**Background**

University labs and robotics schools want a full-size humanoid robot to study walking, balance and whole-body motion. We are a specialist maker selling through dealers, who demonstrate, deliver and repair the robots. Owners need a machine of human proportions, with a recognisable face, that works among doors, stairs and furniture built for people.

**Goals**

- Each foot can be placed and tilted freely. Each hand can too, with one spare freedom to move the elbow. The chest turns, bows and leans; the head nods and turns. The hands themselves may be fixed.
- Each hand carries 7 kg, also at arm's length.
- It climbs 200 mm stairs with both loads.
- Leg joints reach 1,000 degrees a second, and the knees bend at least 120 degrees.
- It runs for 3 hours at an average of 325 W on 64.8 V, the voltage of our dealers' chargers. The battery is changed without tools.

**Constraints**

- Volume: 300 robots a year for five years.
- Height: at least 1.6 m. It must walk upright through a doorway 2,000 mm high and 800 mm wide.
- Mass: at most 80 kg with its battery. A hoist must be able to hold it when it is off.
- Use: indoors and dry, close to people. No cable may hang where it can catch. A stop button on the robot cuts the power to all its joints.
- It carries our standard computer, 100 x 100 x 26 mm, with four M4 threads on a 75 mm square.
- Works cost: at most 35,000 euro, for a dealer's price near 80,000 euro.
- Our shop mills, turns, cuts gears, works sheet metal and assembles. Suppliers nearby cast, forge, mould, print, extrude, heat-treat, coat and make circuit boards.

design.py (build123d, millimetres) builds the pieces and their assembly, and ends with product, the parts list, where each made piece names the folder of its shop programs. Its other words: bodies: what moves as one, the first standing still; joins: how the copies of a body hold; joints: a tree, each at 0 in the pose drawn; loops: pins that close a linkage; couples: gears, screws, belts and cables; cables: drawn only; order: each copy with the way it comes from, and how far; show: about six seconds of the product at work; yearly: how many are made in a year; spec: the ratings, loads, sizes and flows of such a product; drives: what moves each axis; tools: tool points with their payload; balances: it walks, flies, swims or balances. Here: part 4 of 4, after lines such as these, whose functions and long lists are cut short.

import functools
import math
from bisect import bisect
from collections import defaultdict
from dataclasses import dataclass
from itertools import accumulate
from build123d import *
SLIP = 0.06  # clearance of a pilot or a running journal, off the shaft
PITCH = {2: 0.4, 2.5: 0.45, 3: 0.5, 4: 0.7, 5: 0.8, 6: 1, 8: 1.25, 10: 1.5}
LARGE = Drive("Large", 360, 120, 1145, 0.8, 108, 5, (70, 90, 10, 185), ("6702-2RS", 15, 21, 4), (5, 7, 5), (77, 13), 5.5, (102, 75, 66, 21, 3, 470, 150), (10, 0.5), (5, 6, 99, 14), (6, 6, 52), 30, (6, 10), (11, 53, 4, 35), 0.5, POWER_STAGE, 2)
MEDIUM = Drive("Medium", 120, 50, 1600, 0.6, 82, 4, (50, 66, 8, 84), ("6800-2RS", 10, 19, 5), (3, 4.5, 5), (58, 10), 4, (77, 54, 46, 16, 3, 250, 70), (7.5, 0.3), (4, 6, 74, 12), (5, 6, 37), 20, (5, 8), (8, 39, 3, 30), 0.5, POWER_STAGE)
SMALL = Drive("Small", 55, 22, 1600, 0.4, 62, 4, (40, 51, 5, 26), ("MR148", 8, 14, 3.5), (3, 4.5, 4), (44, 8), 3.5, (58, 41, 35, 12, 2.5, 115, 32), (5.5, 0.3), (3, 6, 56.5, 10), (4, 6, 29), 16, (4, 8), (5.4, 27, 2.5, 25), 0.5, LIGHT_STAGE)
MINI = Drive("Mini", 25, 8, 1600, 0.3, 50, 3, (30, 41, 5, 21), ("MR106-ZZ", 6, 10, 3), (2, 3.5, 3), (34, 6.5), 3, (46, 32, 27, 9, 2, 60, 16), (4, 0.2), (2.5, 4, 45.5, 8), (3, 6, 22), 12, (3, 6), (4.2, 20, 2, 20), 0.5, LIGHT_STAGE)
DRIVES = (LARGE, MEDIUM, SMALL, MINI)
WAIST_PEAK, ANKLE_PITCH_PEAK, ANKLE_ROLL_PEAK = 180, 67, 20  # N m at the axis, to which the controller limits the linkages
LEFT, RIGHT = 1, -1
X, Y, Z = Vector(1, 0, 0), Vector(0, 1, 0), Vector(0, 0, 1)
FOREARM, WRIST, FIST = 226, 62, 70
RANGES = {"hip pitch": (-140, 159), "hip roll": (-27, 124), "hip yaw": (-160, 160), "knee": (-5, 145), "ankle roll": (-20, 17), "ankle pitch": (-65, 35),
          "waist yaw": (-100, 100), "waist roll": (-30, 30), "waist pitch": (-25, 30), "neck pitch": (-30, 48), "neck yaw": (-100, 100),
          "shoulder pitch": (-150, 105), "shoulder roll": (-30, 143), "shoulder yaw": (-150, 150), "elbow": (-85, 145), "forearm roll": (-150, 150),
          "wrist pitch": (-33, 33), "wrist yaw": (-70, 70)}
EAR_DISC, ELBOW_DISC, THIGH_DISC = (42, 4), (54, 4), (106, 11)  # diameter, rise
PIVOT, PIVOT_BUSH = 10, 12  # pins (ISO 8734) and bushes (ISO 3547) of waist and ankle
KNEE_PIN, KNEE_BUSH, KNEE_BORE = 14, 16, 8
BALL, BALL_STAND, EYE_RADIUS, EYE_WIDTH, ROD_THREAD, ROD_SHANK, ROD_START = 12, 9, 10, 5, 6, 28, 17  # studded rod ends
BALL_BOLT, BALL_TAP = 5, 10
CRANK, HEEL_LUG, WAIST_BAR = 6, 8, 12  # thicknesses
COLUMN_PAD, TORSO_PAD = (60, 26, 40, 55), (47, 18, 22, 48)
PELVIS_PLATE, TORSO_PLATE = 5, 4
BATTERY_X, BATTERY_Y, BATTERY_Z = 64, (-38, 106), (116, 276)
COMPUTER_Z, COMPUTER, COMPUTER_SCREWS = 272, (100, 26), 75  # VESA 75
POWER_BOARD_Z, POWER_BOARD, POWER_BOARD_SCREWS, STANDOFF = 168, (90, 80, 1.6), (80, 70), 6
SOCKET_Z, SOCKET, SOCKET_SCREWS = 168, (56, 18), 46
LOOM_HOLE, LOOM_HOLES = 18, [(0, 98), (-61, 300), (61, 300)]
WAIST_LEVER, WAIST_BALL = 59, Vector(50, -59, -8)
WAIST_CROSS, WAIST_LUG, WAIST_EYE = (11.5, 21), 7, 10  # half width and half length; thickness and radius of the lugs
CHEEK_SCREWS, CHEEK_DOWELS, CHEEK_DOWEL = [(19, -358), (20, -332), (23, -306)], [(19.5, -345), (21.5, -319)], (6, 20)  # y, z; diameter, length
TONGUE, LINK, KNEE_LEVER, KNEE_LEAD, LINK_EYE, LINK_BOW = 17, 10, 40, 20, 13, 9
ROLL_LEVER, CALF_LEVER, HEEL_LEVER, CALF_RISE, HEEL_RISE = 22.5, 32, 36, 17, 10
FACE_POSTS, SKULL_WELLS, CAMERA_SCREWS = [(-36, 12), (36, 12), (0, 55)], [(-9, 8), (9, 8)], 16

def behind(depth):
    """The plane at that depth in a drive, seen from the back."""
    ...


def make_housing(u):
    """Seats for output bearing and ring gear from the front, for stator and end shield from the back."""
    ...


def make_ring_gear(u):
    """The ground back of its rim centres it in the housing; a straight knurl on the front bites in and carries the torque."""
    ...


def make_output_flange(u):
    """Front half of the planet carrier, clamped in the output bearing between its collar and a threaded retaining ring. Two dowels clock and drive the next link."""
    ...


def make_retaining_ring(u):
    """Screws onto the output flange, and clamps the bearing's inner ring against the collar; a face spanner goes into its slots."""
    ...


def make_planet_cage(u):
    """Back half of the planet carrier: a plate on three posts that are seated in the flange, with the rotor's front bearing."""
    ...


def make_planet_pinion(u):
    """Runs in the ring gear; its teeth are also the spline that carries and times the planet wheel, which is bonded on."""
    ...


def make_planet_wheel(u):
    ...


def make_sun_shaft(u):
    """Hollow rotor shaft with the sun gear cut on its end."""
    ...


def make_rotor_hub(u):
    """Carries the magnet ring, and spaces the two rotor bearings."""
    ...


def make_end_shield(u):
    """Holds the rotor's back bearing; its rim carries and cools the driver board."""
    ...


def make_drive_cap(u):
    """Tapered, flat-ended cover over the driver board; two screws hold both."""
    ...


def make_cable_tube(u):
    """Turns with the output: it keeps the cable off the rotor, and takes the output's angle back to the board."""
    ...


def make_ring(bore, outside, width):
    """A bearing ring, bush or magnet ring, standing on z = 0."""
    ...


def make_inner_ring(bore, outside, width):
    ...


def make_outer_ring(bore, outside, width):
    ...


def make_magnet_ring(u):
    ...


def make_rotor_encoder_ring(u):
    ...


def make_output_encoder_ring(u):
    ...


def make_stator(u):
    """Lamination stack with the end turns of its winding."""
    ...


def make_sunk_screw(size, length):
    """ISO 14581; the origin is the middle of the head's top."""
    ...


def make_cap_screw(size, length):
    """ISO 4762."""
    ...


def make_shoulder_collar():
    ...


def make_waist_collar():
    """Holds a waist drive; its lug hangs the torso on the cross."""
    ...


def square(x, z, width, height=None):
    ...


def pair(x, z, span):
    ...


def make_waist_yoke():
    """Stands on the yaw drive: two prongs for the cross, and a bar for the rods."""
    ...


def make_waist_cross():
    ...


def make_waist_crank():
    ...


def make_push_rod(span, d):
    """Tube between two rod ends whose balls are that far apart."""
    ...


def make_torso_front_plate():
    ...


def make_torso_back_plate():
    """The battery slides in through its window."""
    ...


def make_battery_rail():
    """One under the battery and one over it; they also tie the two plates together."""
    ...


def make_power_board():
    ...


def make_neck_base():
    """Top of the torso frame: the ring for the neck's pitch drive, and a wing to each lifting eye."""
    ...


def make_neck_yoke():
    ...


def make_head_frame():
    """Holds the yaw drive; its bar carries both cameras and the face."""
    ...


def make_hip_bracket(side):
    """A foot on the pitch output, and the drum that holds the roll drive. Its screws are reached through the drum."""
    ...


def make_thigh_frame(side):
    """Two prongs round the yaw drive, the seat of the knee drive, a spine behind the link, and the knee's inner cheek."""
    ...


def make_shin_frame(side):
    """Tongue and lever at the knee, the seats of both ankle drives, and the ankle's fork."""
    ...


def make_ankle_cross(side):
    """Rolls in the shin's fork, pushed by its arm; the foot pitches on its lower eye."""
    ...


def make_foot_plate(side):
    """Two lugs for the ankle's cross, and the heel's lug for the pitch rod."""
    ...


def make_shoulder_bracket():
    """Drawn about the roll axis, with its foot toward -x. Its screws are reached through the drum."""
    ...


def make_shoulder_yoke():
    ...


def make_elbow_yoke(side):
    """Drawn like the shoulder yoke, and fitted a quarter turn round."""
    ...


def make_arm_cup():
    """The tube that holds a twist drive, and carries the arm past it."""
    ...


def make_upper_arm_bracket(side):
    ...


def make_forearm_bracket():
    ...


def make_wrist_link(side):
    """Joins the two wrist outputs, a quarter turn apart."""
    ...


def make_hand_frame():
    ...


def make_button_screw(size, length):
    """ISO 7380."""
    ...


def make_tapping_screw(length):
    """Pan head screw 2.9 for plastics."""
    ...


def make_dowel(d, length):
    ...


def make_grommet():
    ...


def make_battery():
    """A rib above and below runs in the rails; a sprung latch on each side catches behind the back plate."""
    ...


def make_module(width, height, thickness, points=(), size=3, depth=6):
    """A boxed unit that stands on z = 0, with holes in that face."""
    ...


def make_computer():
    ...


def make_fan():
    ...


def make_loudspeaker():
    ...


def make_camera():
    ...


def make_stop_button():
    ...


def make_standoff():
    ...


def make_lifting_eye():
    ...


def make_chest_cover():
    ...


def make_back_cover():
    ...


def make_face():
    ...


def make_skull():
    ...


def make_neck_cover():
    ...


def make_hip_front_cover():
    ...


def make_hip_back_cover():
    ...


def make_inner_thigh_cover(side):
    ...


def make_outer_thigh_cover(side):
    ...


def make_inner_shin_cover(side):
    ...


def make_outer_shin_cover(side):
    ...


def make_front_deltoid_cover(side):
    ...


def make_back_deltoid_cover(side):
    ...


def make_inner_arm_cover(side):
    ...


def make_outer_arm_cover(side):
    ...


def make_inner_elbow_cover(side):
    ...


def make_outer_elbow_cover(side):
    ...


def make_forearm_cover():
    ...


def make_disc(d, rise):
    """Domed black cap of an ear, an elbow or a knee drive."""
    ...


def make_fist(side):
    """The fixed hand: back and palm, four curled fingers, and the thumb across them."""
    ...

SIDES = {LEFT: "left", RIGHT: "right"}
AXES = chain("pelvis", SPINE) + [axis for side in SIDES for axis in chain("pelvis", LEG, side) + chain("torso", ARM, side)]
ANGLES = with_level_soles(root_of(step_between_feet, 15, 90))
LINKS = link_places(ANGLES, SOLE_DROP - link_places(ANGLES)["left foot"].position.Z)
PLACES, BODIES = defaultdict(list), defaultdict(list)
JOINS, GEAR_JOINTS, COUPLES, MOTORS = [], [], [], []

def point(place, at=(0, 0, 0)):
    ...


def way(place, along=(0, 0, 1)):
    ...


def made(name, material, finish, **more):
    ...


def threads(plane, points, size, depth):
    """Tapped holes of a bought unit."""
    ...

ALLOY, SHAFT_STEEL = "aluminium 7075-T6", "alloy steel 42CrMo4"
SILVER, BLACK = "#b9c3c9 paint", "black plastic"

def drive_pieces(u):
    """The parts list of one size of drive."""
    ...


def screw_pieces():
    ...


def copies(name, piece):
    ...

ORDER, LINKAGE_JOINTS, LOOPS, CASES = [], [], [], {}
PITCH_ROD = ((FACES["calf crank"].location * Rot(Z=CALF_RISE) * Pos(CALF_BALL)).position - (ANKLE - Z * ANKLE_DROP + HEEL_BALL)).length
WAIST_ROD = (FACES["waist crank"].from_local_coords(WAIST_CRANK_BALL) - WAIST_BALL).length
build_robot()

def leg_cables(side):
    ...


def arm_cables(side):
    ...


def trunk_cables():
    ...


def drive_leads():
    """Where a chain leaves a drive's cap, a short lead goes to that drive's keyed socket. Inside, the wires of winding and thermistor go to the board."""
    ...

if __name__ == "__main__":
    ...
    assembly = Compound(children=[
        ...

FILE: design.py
        *copies("Pitch rod", make_push_rod(PITCH_ROD, 10)),  # Pitch rod
        *copies("Hip front cover", make_hip_front_cover()),  # Hip front cover
        *copies("Hip back cover", make_hip_back_cover()),  # Hip back cover
        *copies("Tapping screw 2.9x22", make_tapping_screw(22)),  # Tapping screw 2.9x22
        *copies("Left inner thigh cover", make_inner_thigh_cover(LEFT)),  # Left inner thigh cover
        *copies("Thigh disc", make_disc(*THIGH_DISC)),  # Thigh disc
        *copies("Left outer thigh cover", make_outer_thigh_cover(LEFT)),  # Left outer thigh cover
        *copies("Left inner shin cover", make_inner_shin_cover(LEFT)),  # Left inner shin cover
        *copies("Left outer shin cover", make_outer_shin_cover(LEFT)),  # Left outer shin cover
        *copies("Right hip bracket", make_hip_bracket(RIGHT)),  # Right hip bracket
        *copies("Right thigh frame", make_thigh_frame(RIGHT)),  # Right thigh frame
        *copies("Right shin frame", make_shin_frame(RIGHT)),  # Right shin frame
        *copies("Right ankle cross", make_ankle_cross(RIGHT)),  # Right ankle cross
        *copies("Right foot plate", make_foot_plate(RIGHT)),  # Right foot plate
        *copies("Right inner thigh cover", make_inner_thigh_cover(RIGHT)),  # Right inner thigh cover
        *copies("Right outer thigh cover", make_outer_thigh_cover(RIGHT)),  # Right outer thigh cover
        *copies("Right inner shin cover", make_inner_shin_cover(RIGHT)),  # Right inner shin cover
        *copies("Right outer shin cover", make_outer_shin_cover(RIGHT)),  # Right outer shin cover
        *copies("Waist yoke", make_waist_yoke()),  # Waist yoke
        *copies("Pivot bush", make_ring(PIVOT + SLIP, PIVOT_BUSH, WAIST_LUG)),  # Pivot bush
        *copies("Waist cross", make_waist_cross()),  # Waist cross
        *copies("Waist roll pin", make_dowel(PIVOT, 24)),  # Waist roll pin
        *copies("Waist collar", make_waist_collar()),  # Waist collar
        *copies("Waist crank", make_waist_crank()),  # Waist crank
        *copies("Waist rod", make_push_rod(WAIST_ROD, 8)),  # Waist rod
        *copies("Torso front plate", make_torso_front_plate()),  # Torso front plate
        *copies("Grommet", make_grommet()),  # Grommet
        *copies("Shoulder collar", make_shoulder_collar()),  # Shoulder collar
        *copies("Neck base", make_neck_base()),  # Neck base
        *copies("Battery rail", make_battery_rail()),  # Battery rail
        *copies("Battery socket", make_module(*SOCKET, TORSO_PAD[0] + BATTERY_Y[0], pair(0, 0, SOCKET_SCREWS), 3, 7)),  # Battery socket
        *copies("Computer", make_computer()),  # Computer
        *copies("Standoff", make_standoff()),  # Standoff
        *copies("Power board", make_power_board()),  # Power board
        *copies("Button screw M3x6", make_button_screw(3, 6)),  # Button screw M3x6
        *copies("Loudspeaker", make_loudspeaker()),  # Loudspeaker
        *copies("Torso back plate", make_torso_back_plate()),  # Torso back plate
        *copies("Button screw M3x10", make_button_screw(3, 10)),  # Button screw M3x10
        *copies("Fan", make_fan()),  # Fan
        *copies("Stop button", make_stop_button()),  # Stop button
        *copies("Head frame", make_head_frame()),  # Head frame
        *copies("Camera", make_camera()),  # Camera
        *copies("Microphone array", make_module(30, 14, 4)),  # Microphone array
        *copies("Neck yoke", make_neck_yoke()),  # Neck yoke
        *copies("Neck cover", make_neck_cover()),  # Neck cover
        *copies("Face", make_face()),  # Face
        *copies("Skull", make_skull()),  # Skull
        *copies("Ear disc", make_disc(*EAR_DISC)),  # Ear disc
        *copies("Chest cover", make_chest_cover()),  # Chest cover
        *copies("Back cover", make_back_cover()),  # Back cover
        *copies("Lifting eye", make_lifting_eye()),  # Lifting eye
        *copies("Battery", make_battery()),  # Battery
        *copies("Shoulder bracket", make_shoulder_bracket()),  # Shoulder bracket
        *copies("Arm cup", make_arm_cup()),  # Arm cup
        *copies("Shoulder yoke", make_shoulder_yoke()),  # Shoulder yoke
        *copies("Left upper arm bracket", make_upper_arm_bracket(LEFT)),  # Left upper arm bracket
        *copies("Left elbow yoke", make_elbow_yoke(LEFT)),  # Left elbow yoke
        *copies("Forearm bracket", make_forearm_bracket()),  # Forearm bracket
        *copies("Hand frame", make_hand_frame()),  # Hand frame
        *copies("Left wrist link", make_wrist_link(LEFT)),  # Left wrist link
        *copies("Left fist", make_fist(LEFT)),  # Left fist
        *copies("Left front deltoid cover", make_front_deltoid_cover(LEFT)),  # Left front deltoid cover
        *copies("Left back deltoid cover", make_back_deltoid_cover(LEFT)),  # Left back deltoid cover
        *copies("Left inner arm cover", make_inner_arm_cover(LEFT)),  # Left inner arm cover
        *copies("Elbow disc", make_disc(*ELBOW_DISC)),  # Elbow disc
        *copies("Left outer arm cover", make_outer_arm_cover(LEFT)),  # Left outer arm cover
        *copies("Left outer elbow cover", make_outer_elbow_cover(LEFT)),  # Left outer elbow cover
        *copies("Left inner elbow cover", make_inner_elbow_cover(LEFT)),  # Left inner elbow cover
        *copies("Forearm cover", make_forearm_cover()),  # Forearm cover
        *copies("Right upper arm bracket", make_upper_arm_bracket(RIGHT)),  # Right upper arm bracket
        *copies("Right elbow yoke", make_elbow_yoke(RIGHT)),  # Right elbow yoke
        *copies("Right wrist link", make_wrist_link(RIGHT)),  # Right wrist link
        *copies("Right fist", make_fist(RIGHT)),  # Right fist
        *copies("Right front deltoid cover", make_front_deltoid_cover(RIGHT)),  # Right front deltoid cover
        *copies("Right back deltoid cover", make_back_deltoid_cover(RIGHT)),  # Right back deltoid cover
        *copies("Right inner arm cover", make_inner_arm_cover(RIGHT)),  # Right inner arm cover
        *copies("Right outer arm cover", make_outer_arm_cover(RIGHT)),  # Right outer arm cover
        *copies("Right outer elbow cover", make_outer_elbow_cover(RIGHT)),  # Right outer elbow cover
        *copies("Right inner elbow cover", make_inner_elbow_cover(RIGHT)),  # Right inner elbow cover
        *copies("Large housing", make_housing(LARGE)),  # Large housing
        *copies("Large ring gear", make_ring_gear(LARGE)),  # Large ring gear
        *copies("Large stator", make_stator(LARGE)),  # Large stator
        *copies("Large end shield", make_end_shield(LARGE)),  # Large end shield
        *copies("Large drive cap", make_drive_cap(LARGE)),  # Large drive cap
        *copies("Large output flange", make_output_flange(LARGE)),  # Large output flange
        *copies("Large planet cage", make_planet_cage(LARGE)),  # Large planet cage
        *copies("Large cable tube", make_cable_tube(LARGE)),  # Large cable tube
        *copies("Large retaining ring", make_retaining_ring(LARGE)),  # Large retaining ring
        *copies("Large sun shaft", make_sun_shaft(LARGE)),  # Large sun shaft
        *copies("Large rotor hub", make_rotor_hub(LARGE)),  # Large rotor hub
        *copies("Large magnet ring", make_magnet_ring(LARGE)),  # Large magnet ring
        *copies("Large output bearing outer ring", make_outer_ring(*LARGE.roller[:3])),  # Large output bearing outer ring
        *copies("Large output bearing inner ring", make_inner_ring(*LARGE.roller[:3])),  # Large output bearing inner ring
        *copies("Large rotor bearing outer ring", make_outer_ring(*LARGE.ball[1:])),  # Large rotor bearing outer ring
        *copies("Large rotor bearing inner ring", make_inner_ring(*LARGE.ball[1:])),  # Large rotor bearing inner ring
        *copies("Large rotor encoder ring", make_rotor_encoder_ring(LARGE)),  # Large rotor encoder ring
        *copies("Large output encoder ring", make_output_encoder_ring(LARGE)),  # Large output encoder ring
        *copies("Large output dowel", make_dowel(*LARGE.dowel)),  # Large output dowel
        *copies("Large planet pinion", make_planet_pinion(LARGE)),  # Large planet pinion
        *copies("Large planet wheel", make_planet_wheel(LARGE)),  # Large planet wheel
        *copies("Large planet bearing", make_ring(*LARGE.bush)),  # Large planet bearing
        *copies("Medium housing", make_housing(MEDIUM)),  # Medium housing
        *copies("Medium ring gear", make_ring_gear(MEDIUM)),  # Medium ring gear
        *copies("Medium stator", make_stator(MEDIUM)),  # Medium stator
        *copies("Medium end shield", make_end_shield(MEDIUM)),  # Medium end shield
        *copies("Medium drive cap", make_drive_cap(MEDIUM)),  # Medium drive cap
        *copies("Medium output flange", make_output_flange(MEDIUM)),  # Medium output flange
        *copies("Medium planet cage", make_planet_cage(MEDIUM)),  # Medium planet cage
        *copies("Medium cable tube", make_cable_tube(MEDIUM)),  # Medium cable tube
        *copies("Medium retaining ring", make_retaining_ring(MEDIUM)),  # Medium retaining ring
        *copies("Medium sun shaft", make_sun_shaft(MEDIUM)),  # Medium sun shaft
        *copies("Medium rotor hub", make_rotor_hub(MEDIUM)),  # Medium rotor hub
        *copies("Medium magnet ring", make_magnet_ring(MEDIUM)),  # Medium magnet ring
        *copies("Medium output bearing outer ring", make_outer_ring(*MEDIUM.roller[:3])),  # Medium output bearing outer ring
        *copies("Medium output bearing inner ring", make_inner_ring(*MEDIUM.roller[:3])),  # Medium output bearing inner ring
        *copies("Medium rotor bearing outer ring", make_outer_ring(*MEDIUM.ball[1:])),  # Medium rotor bearing outer ring
        *copies("Medium rotor bearing inner ring", make_inner_ring(*MEDIUM.ball[1:])),  # Medium rotor bearing inner ring
        *copies("Medium rotor encoder ring", make_rotor_encoder_ring(MEDIUM)),  # Medium rotor encoder ring
        *copies("Medium output encoder ring", make_output_encoder_ring(MEDIUM)),  # Medium output encoder ring
        *copies("Medium output dowel", make_dowel(*MEDIUM.dowel)),  # Medium output dowel
        *copies("Medium planet pinion", make_planet_pinion(MEDIUM)),  # Medium planet pinion
        *copies("Medium planet wheel", make_planet_wheel(MEDIUM)),  # Medium planet wheel
        *copies("Medium planet bearing", make_ring(*MEDIUM.bush)),  # Medium planet bearing
        *copies("Small housing", make_housing(SMALL)),  # Small housing
        *copies("Small ring gear", make_ring_gear(SMALL)),  # Small ring gear
        *copies("Small stator", make_stator(SMALL)),  # Small stator
        *copies("Small end shield", make_end_shield(SMALL)),  # Small end shield
        *copies("Small drive cap", make_drive_cap(SMALL)),  # Small drive cap
        *copies("Small output flange", make_output_flange(SMALL)),  # Small output flange
        *copies("Small planet cage", make_planet_cage(SMALL)),  # Small planet cage
        *copies("Small cable tube", make_cable_tube(SMALL)),  # Small cable tube
        *copies("Small retaining ring", make_retaining_ring(SMALL)),  # Small retaining ring
        *copies("Small sun shaft", make_sun_shaft(SMALL)),  # Small sun shaft
        *copies("Small rotor hub", make_rotor_hub(SMALL)),  # Small rotor hub
        *copies("Small magnet ring", make_magnet_ring(SMALL)),  # Small magnet ring
        *copies("Small output bearing outer ring", make_outer_ring(*SMALL.roller[:3])),  # Small output bearing outer ring
        *copies("Small output bearing inner ring", make_inner_ring(*SMALL.roller[:3])),  # Small output bearing inner ring
        *copies("Small rotor bearing outer ring", make_outer_ring(*SMALL.ball[1:])),  # Small rotor bearing outer ring
        *copies("Small rotor bearing inner ring", make_inner_ring(*SMALL.ball[1:])),  # Small rotor bearing inner ring
        *copies("Small rotor encoder ring", make_rotor_encoder_ring(SMALL)),  # Small rotor encoder ring
        *copies("Small output encoder ring", make_output_encoder_ring(SMALL)),  # Small output encoder ring
        *copies("Small output dowel", make_dowel(*SMALL.dowel)),  # Small output dowel
        *copies("Small planet pinion", make_planet_pinion(SMALL)),  # Small planet pinion
        *copies("Small planet wheel", make_planet_wheel(SMALL)),  # Small planet wheel
        *copies("Small planet bearing", make_ring(*SMALL.bush)),  # Small planet bearing
        *copies("Mini housing", make_housing(MINI)),  # Mini housing
        *copies("Mini ring gear", make_ring_gear(MINI)),  # Mini ring gear
        *copies("Mini stator", make_stator(MINI)),  # Mini stator
        *copies("Mini end shield", make_end_shield(MINI)),  # Mini end shield
        *copies("Mini drive cap", make_drive_cap(MINI)),  # Mini drive cap
        *copies("Mini output flange", make_output_flange(MINI)),  # Mini output flange
        *copies("Mini planet cage", make_planet_cage(MINI)),  # Mini planet cage
        *copies("Mini cable tube", make_cable_tube(MINI)),  # Mini cable tube
        *copies("Mini retaining ring", make_retaining_ring(MINI)),  # Mini retaining ring
        *copies("Mini sun shaft", make_sun_shaft(MINI)),  # Mini sun shaft
        *copies("Mini rotor hub", make_rotor_hub(MINI)),  # Mini rotor hub
        *copies("Mini magnet ring", make_magnet_ring(MINI)),  # Mini magnet ring
        *copies("Mini output bearing outer ring", make_outer_ring(*MINI.roller[:3])),  # Mini output bearing outer ring
        *copies("Mini output bearing inner ring", make_inner_ring(*MINI.roller[:3])),  # Mini output bearing inner ring
        *copies("Mini rotor bearing outer ring", make_outer_ring(*MINI.ball[1:])),  # Mini rotor bearing outer ring
        *copies("Mini rotor bearing inner ring", make_inner_ring(*MINI.ball[1:])),  # Mini rotor bearing inner ring
        *copies("Mini rotor encoder ring", make_rotor_encoder_ring(MINI)),  # Mini rotor encoder ring
        *copies("Mini output encoder ring", make_output_encoder_ring(MINI)),  # Mini output encoder ring
        *copies("Mini output dowel", make_dowel(*MINI.dowel)),  # Mini output dowel
        *copies("Mini planet pinion", make_planet_pinion(MINI)),  # Mini planet pinion
        *copies("Mini planet wheel", make_planet_wheel(MINI)),  # Mini planet wheel
        *copies("Mini planet bearing", make_ring(*MINI.bush)),  # Mini planet bearing
        *copies("Cap screw M2x8", make_cap_screw(2, 8)),  # Cap screw M2x8
        *copies("Cap screw M2x10", make_cap_screw(2, 10)),  # Cap screw M2x10
        *copies("Cap screw M3x12", make_cap_screw(3, 12)),  # Cap screw M3x12
        *copies("Cap screw M3x14", make_cap_screw(3, 14)),  # Cap screw M3x14
        *copies("Cap screw M3x20", make_cap_screw(3, 20)),  # Cap screw M3x20
        *copies("Cap screw M4x16", make_cap_screw(4, 16)),  # Cap screw M4x16
        *copies("Cap screw M4x20", make_cap_screw(4, 20)),  # Cap screw M4x20
        *copies("Cap screw M5x16", make_cap_screw(5, 16)),  # Cap screw M5x16
        *copies("Cap screw M5x20", make_cap_screw(5, 20)),  # Cap screw M5x20
        *copies("Sunk screw M2x20", make_sunk_screw(2, 20)),  # Sunk screw M2x20
        *copies("Sunk screw M2.5x8", make_sunk_screw(2.5, 8)),  # Sunk screw M2.5x8
        *copies("Sunk screw M2.5x25", make_sunk_screw(2.5, 25)),  # Sunk screw M2.5x25
        *copies("Sunk screw M3x10", make_sunk_screw(3, 10)),  # Sunk screw M3x10
        *copies("Sunk screw M3x12", make_sunk_screw(3, 12)),  # Sunk screw M3x12
        *copies("Sunk screw M3x30", make_sunk_screw(3, 30)),  # Sunk screw M3x30
        *copies("Sunk screw M4x10", make_sunk_screw(4, 10)),  # Sunk screw M4x10
        *copies("Sunk screw M4x12", make_sunk_screw(4, 12)),  # Sunk screw M4x12
        *copies("Sunk screw M4x16", make_sunk_screw(4, 16)),  # Sunk screw M4x16
        *copies("Sunk screw M4x35", make_sunk_screw(4, 35)),  # Sunk screw M4x35
        *copies("Sunk screw M5x12", make_sunk_screw(5, 12)),  # Sunk screw M5x12
        *copies("Sunk screw M5x14", make_sunk_screw(5, 14)),  # Sunk screw M5x14
        *copies("Sunk screw M5x25", make_sunk_screw(5, 25)),  # Sunk screw M5x25
        *copies("Sunk screw M6x16", make_sunk_screw(6, 16)),  # Sunk screw M6x16
        *copies("Sunk screw M6x25", make_sunk_screw(6, 25)),  # Sunk screw M6x25
    ])


# ================================================================ the product
def parts_list():
    rod_end = f"hardened wide-angle rod end M{ROD_THREAD}, ball {BALL}"
    male = {"male": True, "d": ROD_THREAD, "pitch": PITCH[ROD_THREAD]}
    steel, black = {"finish": "steel", "material": "steel"}, {"finish": BLACK}
    pieces = {
        "Rod end": {"bought": rod_end, **steel, "threads": [male | {"from": [0, 0, EYE_RADIUS], "to": [0, 0, ROD_SHANK]}]},
        "Ball stud": {"bought": rod_end, **steel, "threads": [male | {"from": [0, 0, -BALL_STAND], "to": [0, 0, -BALL_STAND - CRANK]}]},
        "Tapped ball": {"bought": rod_end, **steel, "threads": threads(behind(BALL_STAND), [(0, 0)], BALL_BOLT, BALL_TAP)},
        "Lock nut": {"bought": f"ISO4035 M{ROD_THREAD}"},
        "Grommet": {"bought": f"rubber grommet for an {LOOM_HOLE} mm hole in {TORSO_PLATE} mm plate", "finish": "black rubber", "material": "rubber"},
        "Knee bush": {"bought": f"PTFE-lined steel bush ISO 3547 {KNEE_PIN} x {KNEE_BUSH} x {LINK}", **steel},
        "Pivot bush": {"bought": "PTFE-lined bush ISO 3547 10 x 12 x 7", "finish": "brass", "material": "phosphor bronze"},
        "Long pivot bush": {"bought": "PTFE-lined bush ISO 3547 10 x 12 x 15", "finish": "brass", "material": "phosphor bronze"},
        "Knee lever pin": {"bought": "hardened dowel DIN 6325 14 x 32", **steel},
        "Cheek dowel": {"bought": "hardened dowel ISO 8734 {} x {}".format(*CHEEK_DOWEL), **steel},
        "Ankle roll pin": {"bought": "hardened dowel ISO 8734 10 x 28", **steel},
        "Pitch pin": {"bought": "hardened dowel ISO 8734 10 x 40", **steel},
        "Waist roll pin": {"bought": "hardened dowel ISO 8734 10 x 24", **steel},
        "Crank pin washer": {"bought": "large washer ISO 7093 6.4 x 18 x 1.6", **steel},
        "Lifting eye": {"bought": "lifting eye M10 with a long collar", **steel, "threads": [male | {"d": 10, "pitch": PITCH[10], "from": [0, 0, 0], "to": [0, 0, -9]}]},
        "Standoff": {"bought": "brass standoff M3 x 6, male and female", "finish": "brass", "material": "brass C360",
                     "threads": [{"male": True, "d": 3, "pitch": PITCH[3], "from": [0, 0, 0], "to": [0, 0, -TORSO_PLATE]}, *threads(Plane.XY.offset(STANDOFF), [(0, 0)], 3, 5)]},
        "Battery": {"bought": "quick-release lithium battery pack 18S, 64.8 V, 15 Ah, 972 Wh, 120 A peak, with protection board, thermistor, fuse and power switch",
                    "finish": "dark grey plastic", "material": "PC-ABS V0", "grams": 6000},
        "Battery socket": {"bought": "blade socket for the battery, 100 V 120 A", **black, "grams": 40, "threads": threads(behind(0), pair(0, 0, SOCKET_SCREWS), 3, 7)},
        "Computer": {"bought": "embedded computer, Core i5, 36 to 80 V, 45 W, with Wi-Fi 6, Bluetooth 5.2 and five RS-485 ports", "finish": "black paint", "grams": 550,
                     "threads": threads(behind(0), square(0, 0, COMPUTER_SCREWS), 4, 8)},
        "Inertial sensor": {"bought": "six-axis inertial sensor module, 5 V 0.3 W", **black, "grams": 12},
        "Camera": {"bought": "wide-angle USB camera module, 5 V 1 W", **black, "grams": 9, "threads": threads(behind(0), pair(0, 0, CAMERA_SCREWS), 2, 5)},
        "Microphone array": {"bought": "self-adhesive USB microphone array, 5 V 0.3 W", **black, "grams": 6},
        "Loudspeaker": {"bought": "loudspeaker 36 mm, 4 ohm 5 W", **black, "grams": 28},
        "Fan": {"bought": "fan 40 x 10, 12 V 1.5 W", **black, "grams": 16},
        "Stop button": {"bought": "latching stop button, normally closed, 24 V 1 A", "finish": "red plastic", "grams": 14,
                        "threads": [{"male": True, "d": 8, "pitch": PITCH[8], "from": [0, 0, 0], "to": [0, 0, -TORSO_PLATE]}]},
    } | screw_pieces() | made("Sole", "rubber NR", "black rubber")
    for u in DRIVES:
        pieces |= drive_pieces(u)
    kinds = [(("cover", "Face", "Skull"), "PC-ABS", SILVER), (("disc",), "PC-ABS", BLACK), (("fist",), "PA12", SILVER), (("board",), "FR4", "green plastic"),
             (("rod", "Pelvis plate", "front plate", "back plate"), "stainless steel 304", "stainless steel"),
             (("crank", "Knee link", "Knee cheek", "Knee axle", "cross", "Hip yoke", "Waist yoke", "Shoulder yoke", "elbow yoke", "Thigh ring"), SHAFT_STEEL, "nickel"),
             (("",), ALLOY, "aluminium")]
    for name in PLACES:
        if name not in pieces:
            pieces |= next(made(name, material, finish) for endings, material, finish in kinds if name.endswith(endings))
    return pieces


def drive_list():
    """A linkage's drive is listed at the axis that it moves, with what reaches that axis: (axis, the other axis that turns it, rated, peak)."""
    # Both waist drives work both waist axes, together for pitch and against each other for roll; each is listed at one of them
    linked = {"left waist crank": ("waist pitch", "waist roll", 2 * MEDIUM.rated, WAIST_PEAK),
              "right waist crank": ("waist roll", "waist pitch", round(2 * MEDIUM.rated * WAIST_BALL.X / WAIST_LEVER), WAIST_PEAK)}
    for word in SIDES.values():
        linked |= {f"{word} knee crank": (f"{word} knee", None, LARGE.rated, LARGE.peak), f"{word} shin crank": (f"{word} ankle roll", None, MINI.rated, ANKLE_ROLL_PEAK),
                   f"{word} calf crank": (f"{word} ankle pitch", f"{word} ankle roll", MEDIUM.rated, ANKLE_PITCH_PEAK)}
    for name, u, stator, magnets in MOTORS:
        joint, other, rated, peak = linked.get(name, (name, None, u.rated, u.peak))
        speed = round(u.speed * CALF_LEVER / HEEL_LEVER) if name.endswith("calf crank") else u.speed
        yield {"joint": joint, "by": [stator, magnets], "rated": rated, "peak": peak, "speed": speed, "brake": False} | ({"with": other} if other else {})


def pose(seconds, **angles):
    wanted = {name.replace("_", " "): angle for name, angle in angles.items()}
    return {"move": {name: round(wanted.get(name, angle) - angle, 1) for name, angle in ANGLES.items()}, "seconds": seconds}


GUARD = dict(left_shoulder_pitch=-40, left_shoulder_roll=14, left_shoulder_yaw=-12, left_elbow=115, left_forearm_roll=20,
             right_shoulder_pitch=-35, right_shoulder_roll=14, right_shoulder_yaw=-12, right_elbow=120, right_forearm_roll=20, neck_yaw=0, neck_pitch=10, waist_yaw=0, waist_roll=2)
JAB = GUARD | dict(left_shoulder_pitch=-88, left_elbow=8, left_forearm_roll=-80, left_wrist_pitch=0, left_wrist_yaw=0, waist_yaw=-25, waist_pitch=10, neck_yaw=25)
CROSS = GUARD | dict(right_shoulder_pitch=-90, right_elbow=5, right_forearm_roll=-80, right_wrist_pitch=10, right_wrist_yaw=-10, waist_yaw=35, waist_pitch=12, neck_yaw=-35)
KNEE_UP = GUARD | dict(left_hip_pitch=-85, left_hip_roll=-10, left_hip_yaw=-22, left_knee=115, left_ankle_pitch=20, left_ankle_roll=0, waist_pitch=-8)
KICK = KNEE_UP | dict(left_knee=12, left_ankle_pitch=-20)
OTHER_KNEE = GUARD | dict(right_hip_pitch=-85, right_hip_roll=-10, right_hip_yaw=-22, right_knee=115, right_ankle_pitch=20, right_ankle_roll=0)

product = {
    "name": "Unitree H2 humanoid robot",
    "yearly": 300,
    "pieces": parts_list(),
    "bodies": BODIES,
    # Bearing rings and bushes are drawn at their nominal size: the interference of their press fits lies in the tolerances
    # "glue" is retaining compound inside the drives, and adhesive on soles and discs. Every screw in metal and every retaining ring has thread locker, which isn't listed
    "joins": JOINS,
    # Ranges are the controller's for one axis alone; it also keeps limb from limb, such as a hanging arm from the chest
    "joints": [{"name": name, "type": "hinge", "on": before, "moves": link, "at": point(CASES[name][3] if name in CASES else LINKS[link]), "axis": way(LINKS[link], direction),
                "range": [round(end - ANGLES[name], 1) for end in RANGES[name.removeprefix("left ").removeprefix("right ")]]}
               for name, before, link, _, direction in AXES] + LINKAGE_JOINTS + GEAR_JOINTS,
    "loops": LOOPS,
    "couples": COUPLES,
    "drives": list(drive_list()),
    "tools": [{"on": f"{word.capitalize()} fist-1", "at": point(LINKS[f"{word} hand"], -Z * FIST / 2), "payload_kg": 7} for word in SIDES.values()],
    "balances": True,
    # Rails: the battery gives 64.8 V, 120 A peak, through its socket to the power board. Behind the 40 A main fuse and the switch transistor, which trips at 120 A, that rail feeds
    # the chains of legs and waist (30 A fuse, 60 A peak), each arm (10 A fuse, 20 A peak) and the neck (5 A fuse). Ahead of the switch a 3 A fuse feeds the computer,
    # which gives 5 V, 2 A, and the board's converter, which gives 12 V, 1 A for the fans and the stop button.
    # Each motor, with its thermistor and both encoders, is wired to the driver board under its own cap, which a lead joins to its limb's chain (64.8 V and RS-485).
    # There are no brakes; each driver board shorts its motor when power fails. Cameras and microphones hang on the computer's USB in the neck's chain, the inertial sensor on the waist's; the loudspeaker has its own lead.
    # Fans and stop button have leads to the power board; the button opens the enable of the switch transistor, and so cuts all 31 drives.
    # Chains are threaded as each limb is built, before their plugs are soldered on, and are tied to the frame on both sides of each joint; ties and plugs aren't drawn
    "cables": trunk_cables() + [c for side in SIDES for c in leg_cables(side) + arm_cables(side)] + drive_leads(),
    "order": ORDER,
    "show": [pose(0.9, **GUARD), pose(0.6, **JAB), pose(0.7, **CROSS), pose(0.9, **KNEE_UP), pose(0.5, **KICK), pose(0.8, **GUARD), pose(0.8, **OTHER_KNEE), pose(1)],
    "spec": {"grams": 70000, "volts": 64.8, "watts": 325, "run_hours": 3},
}
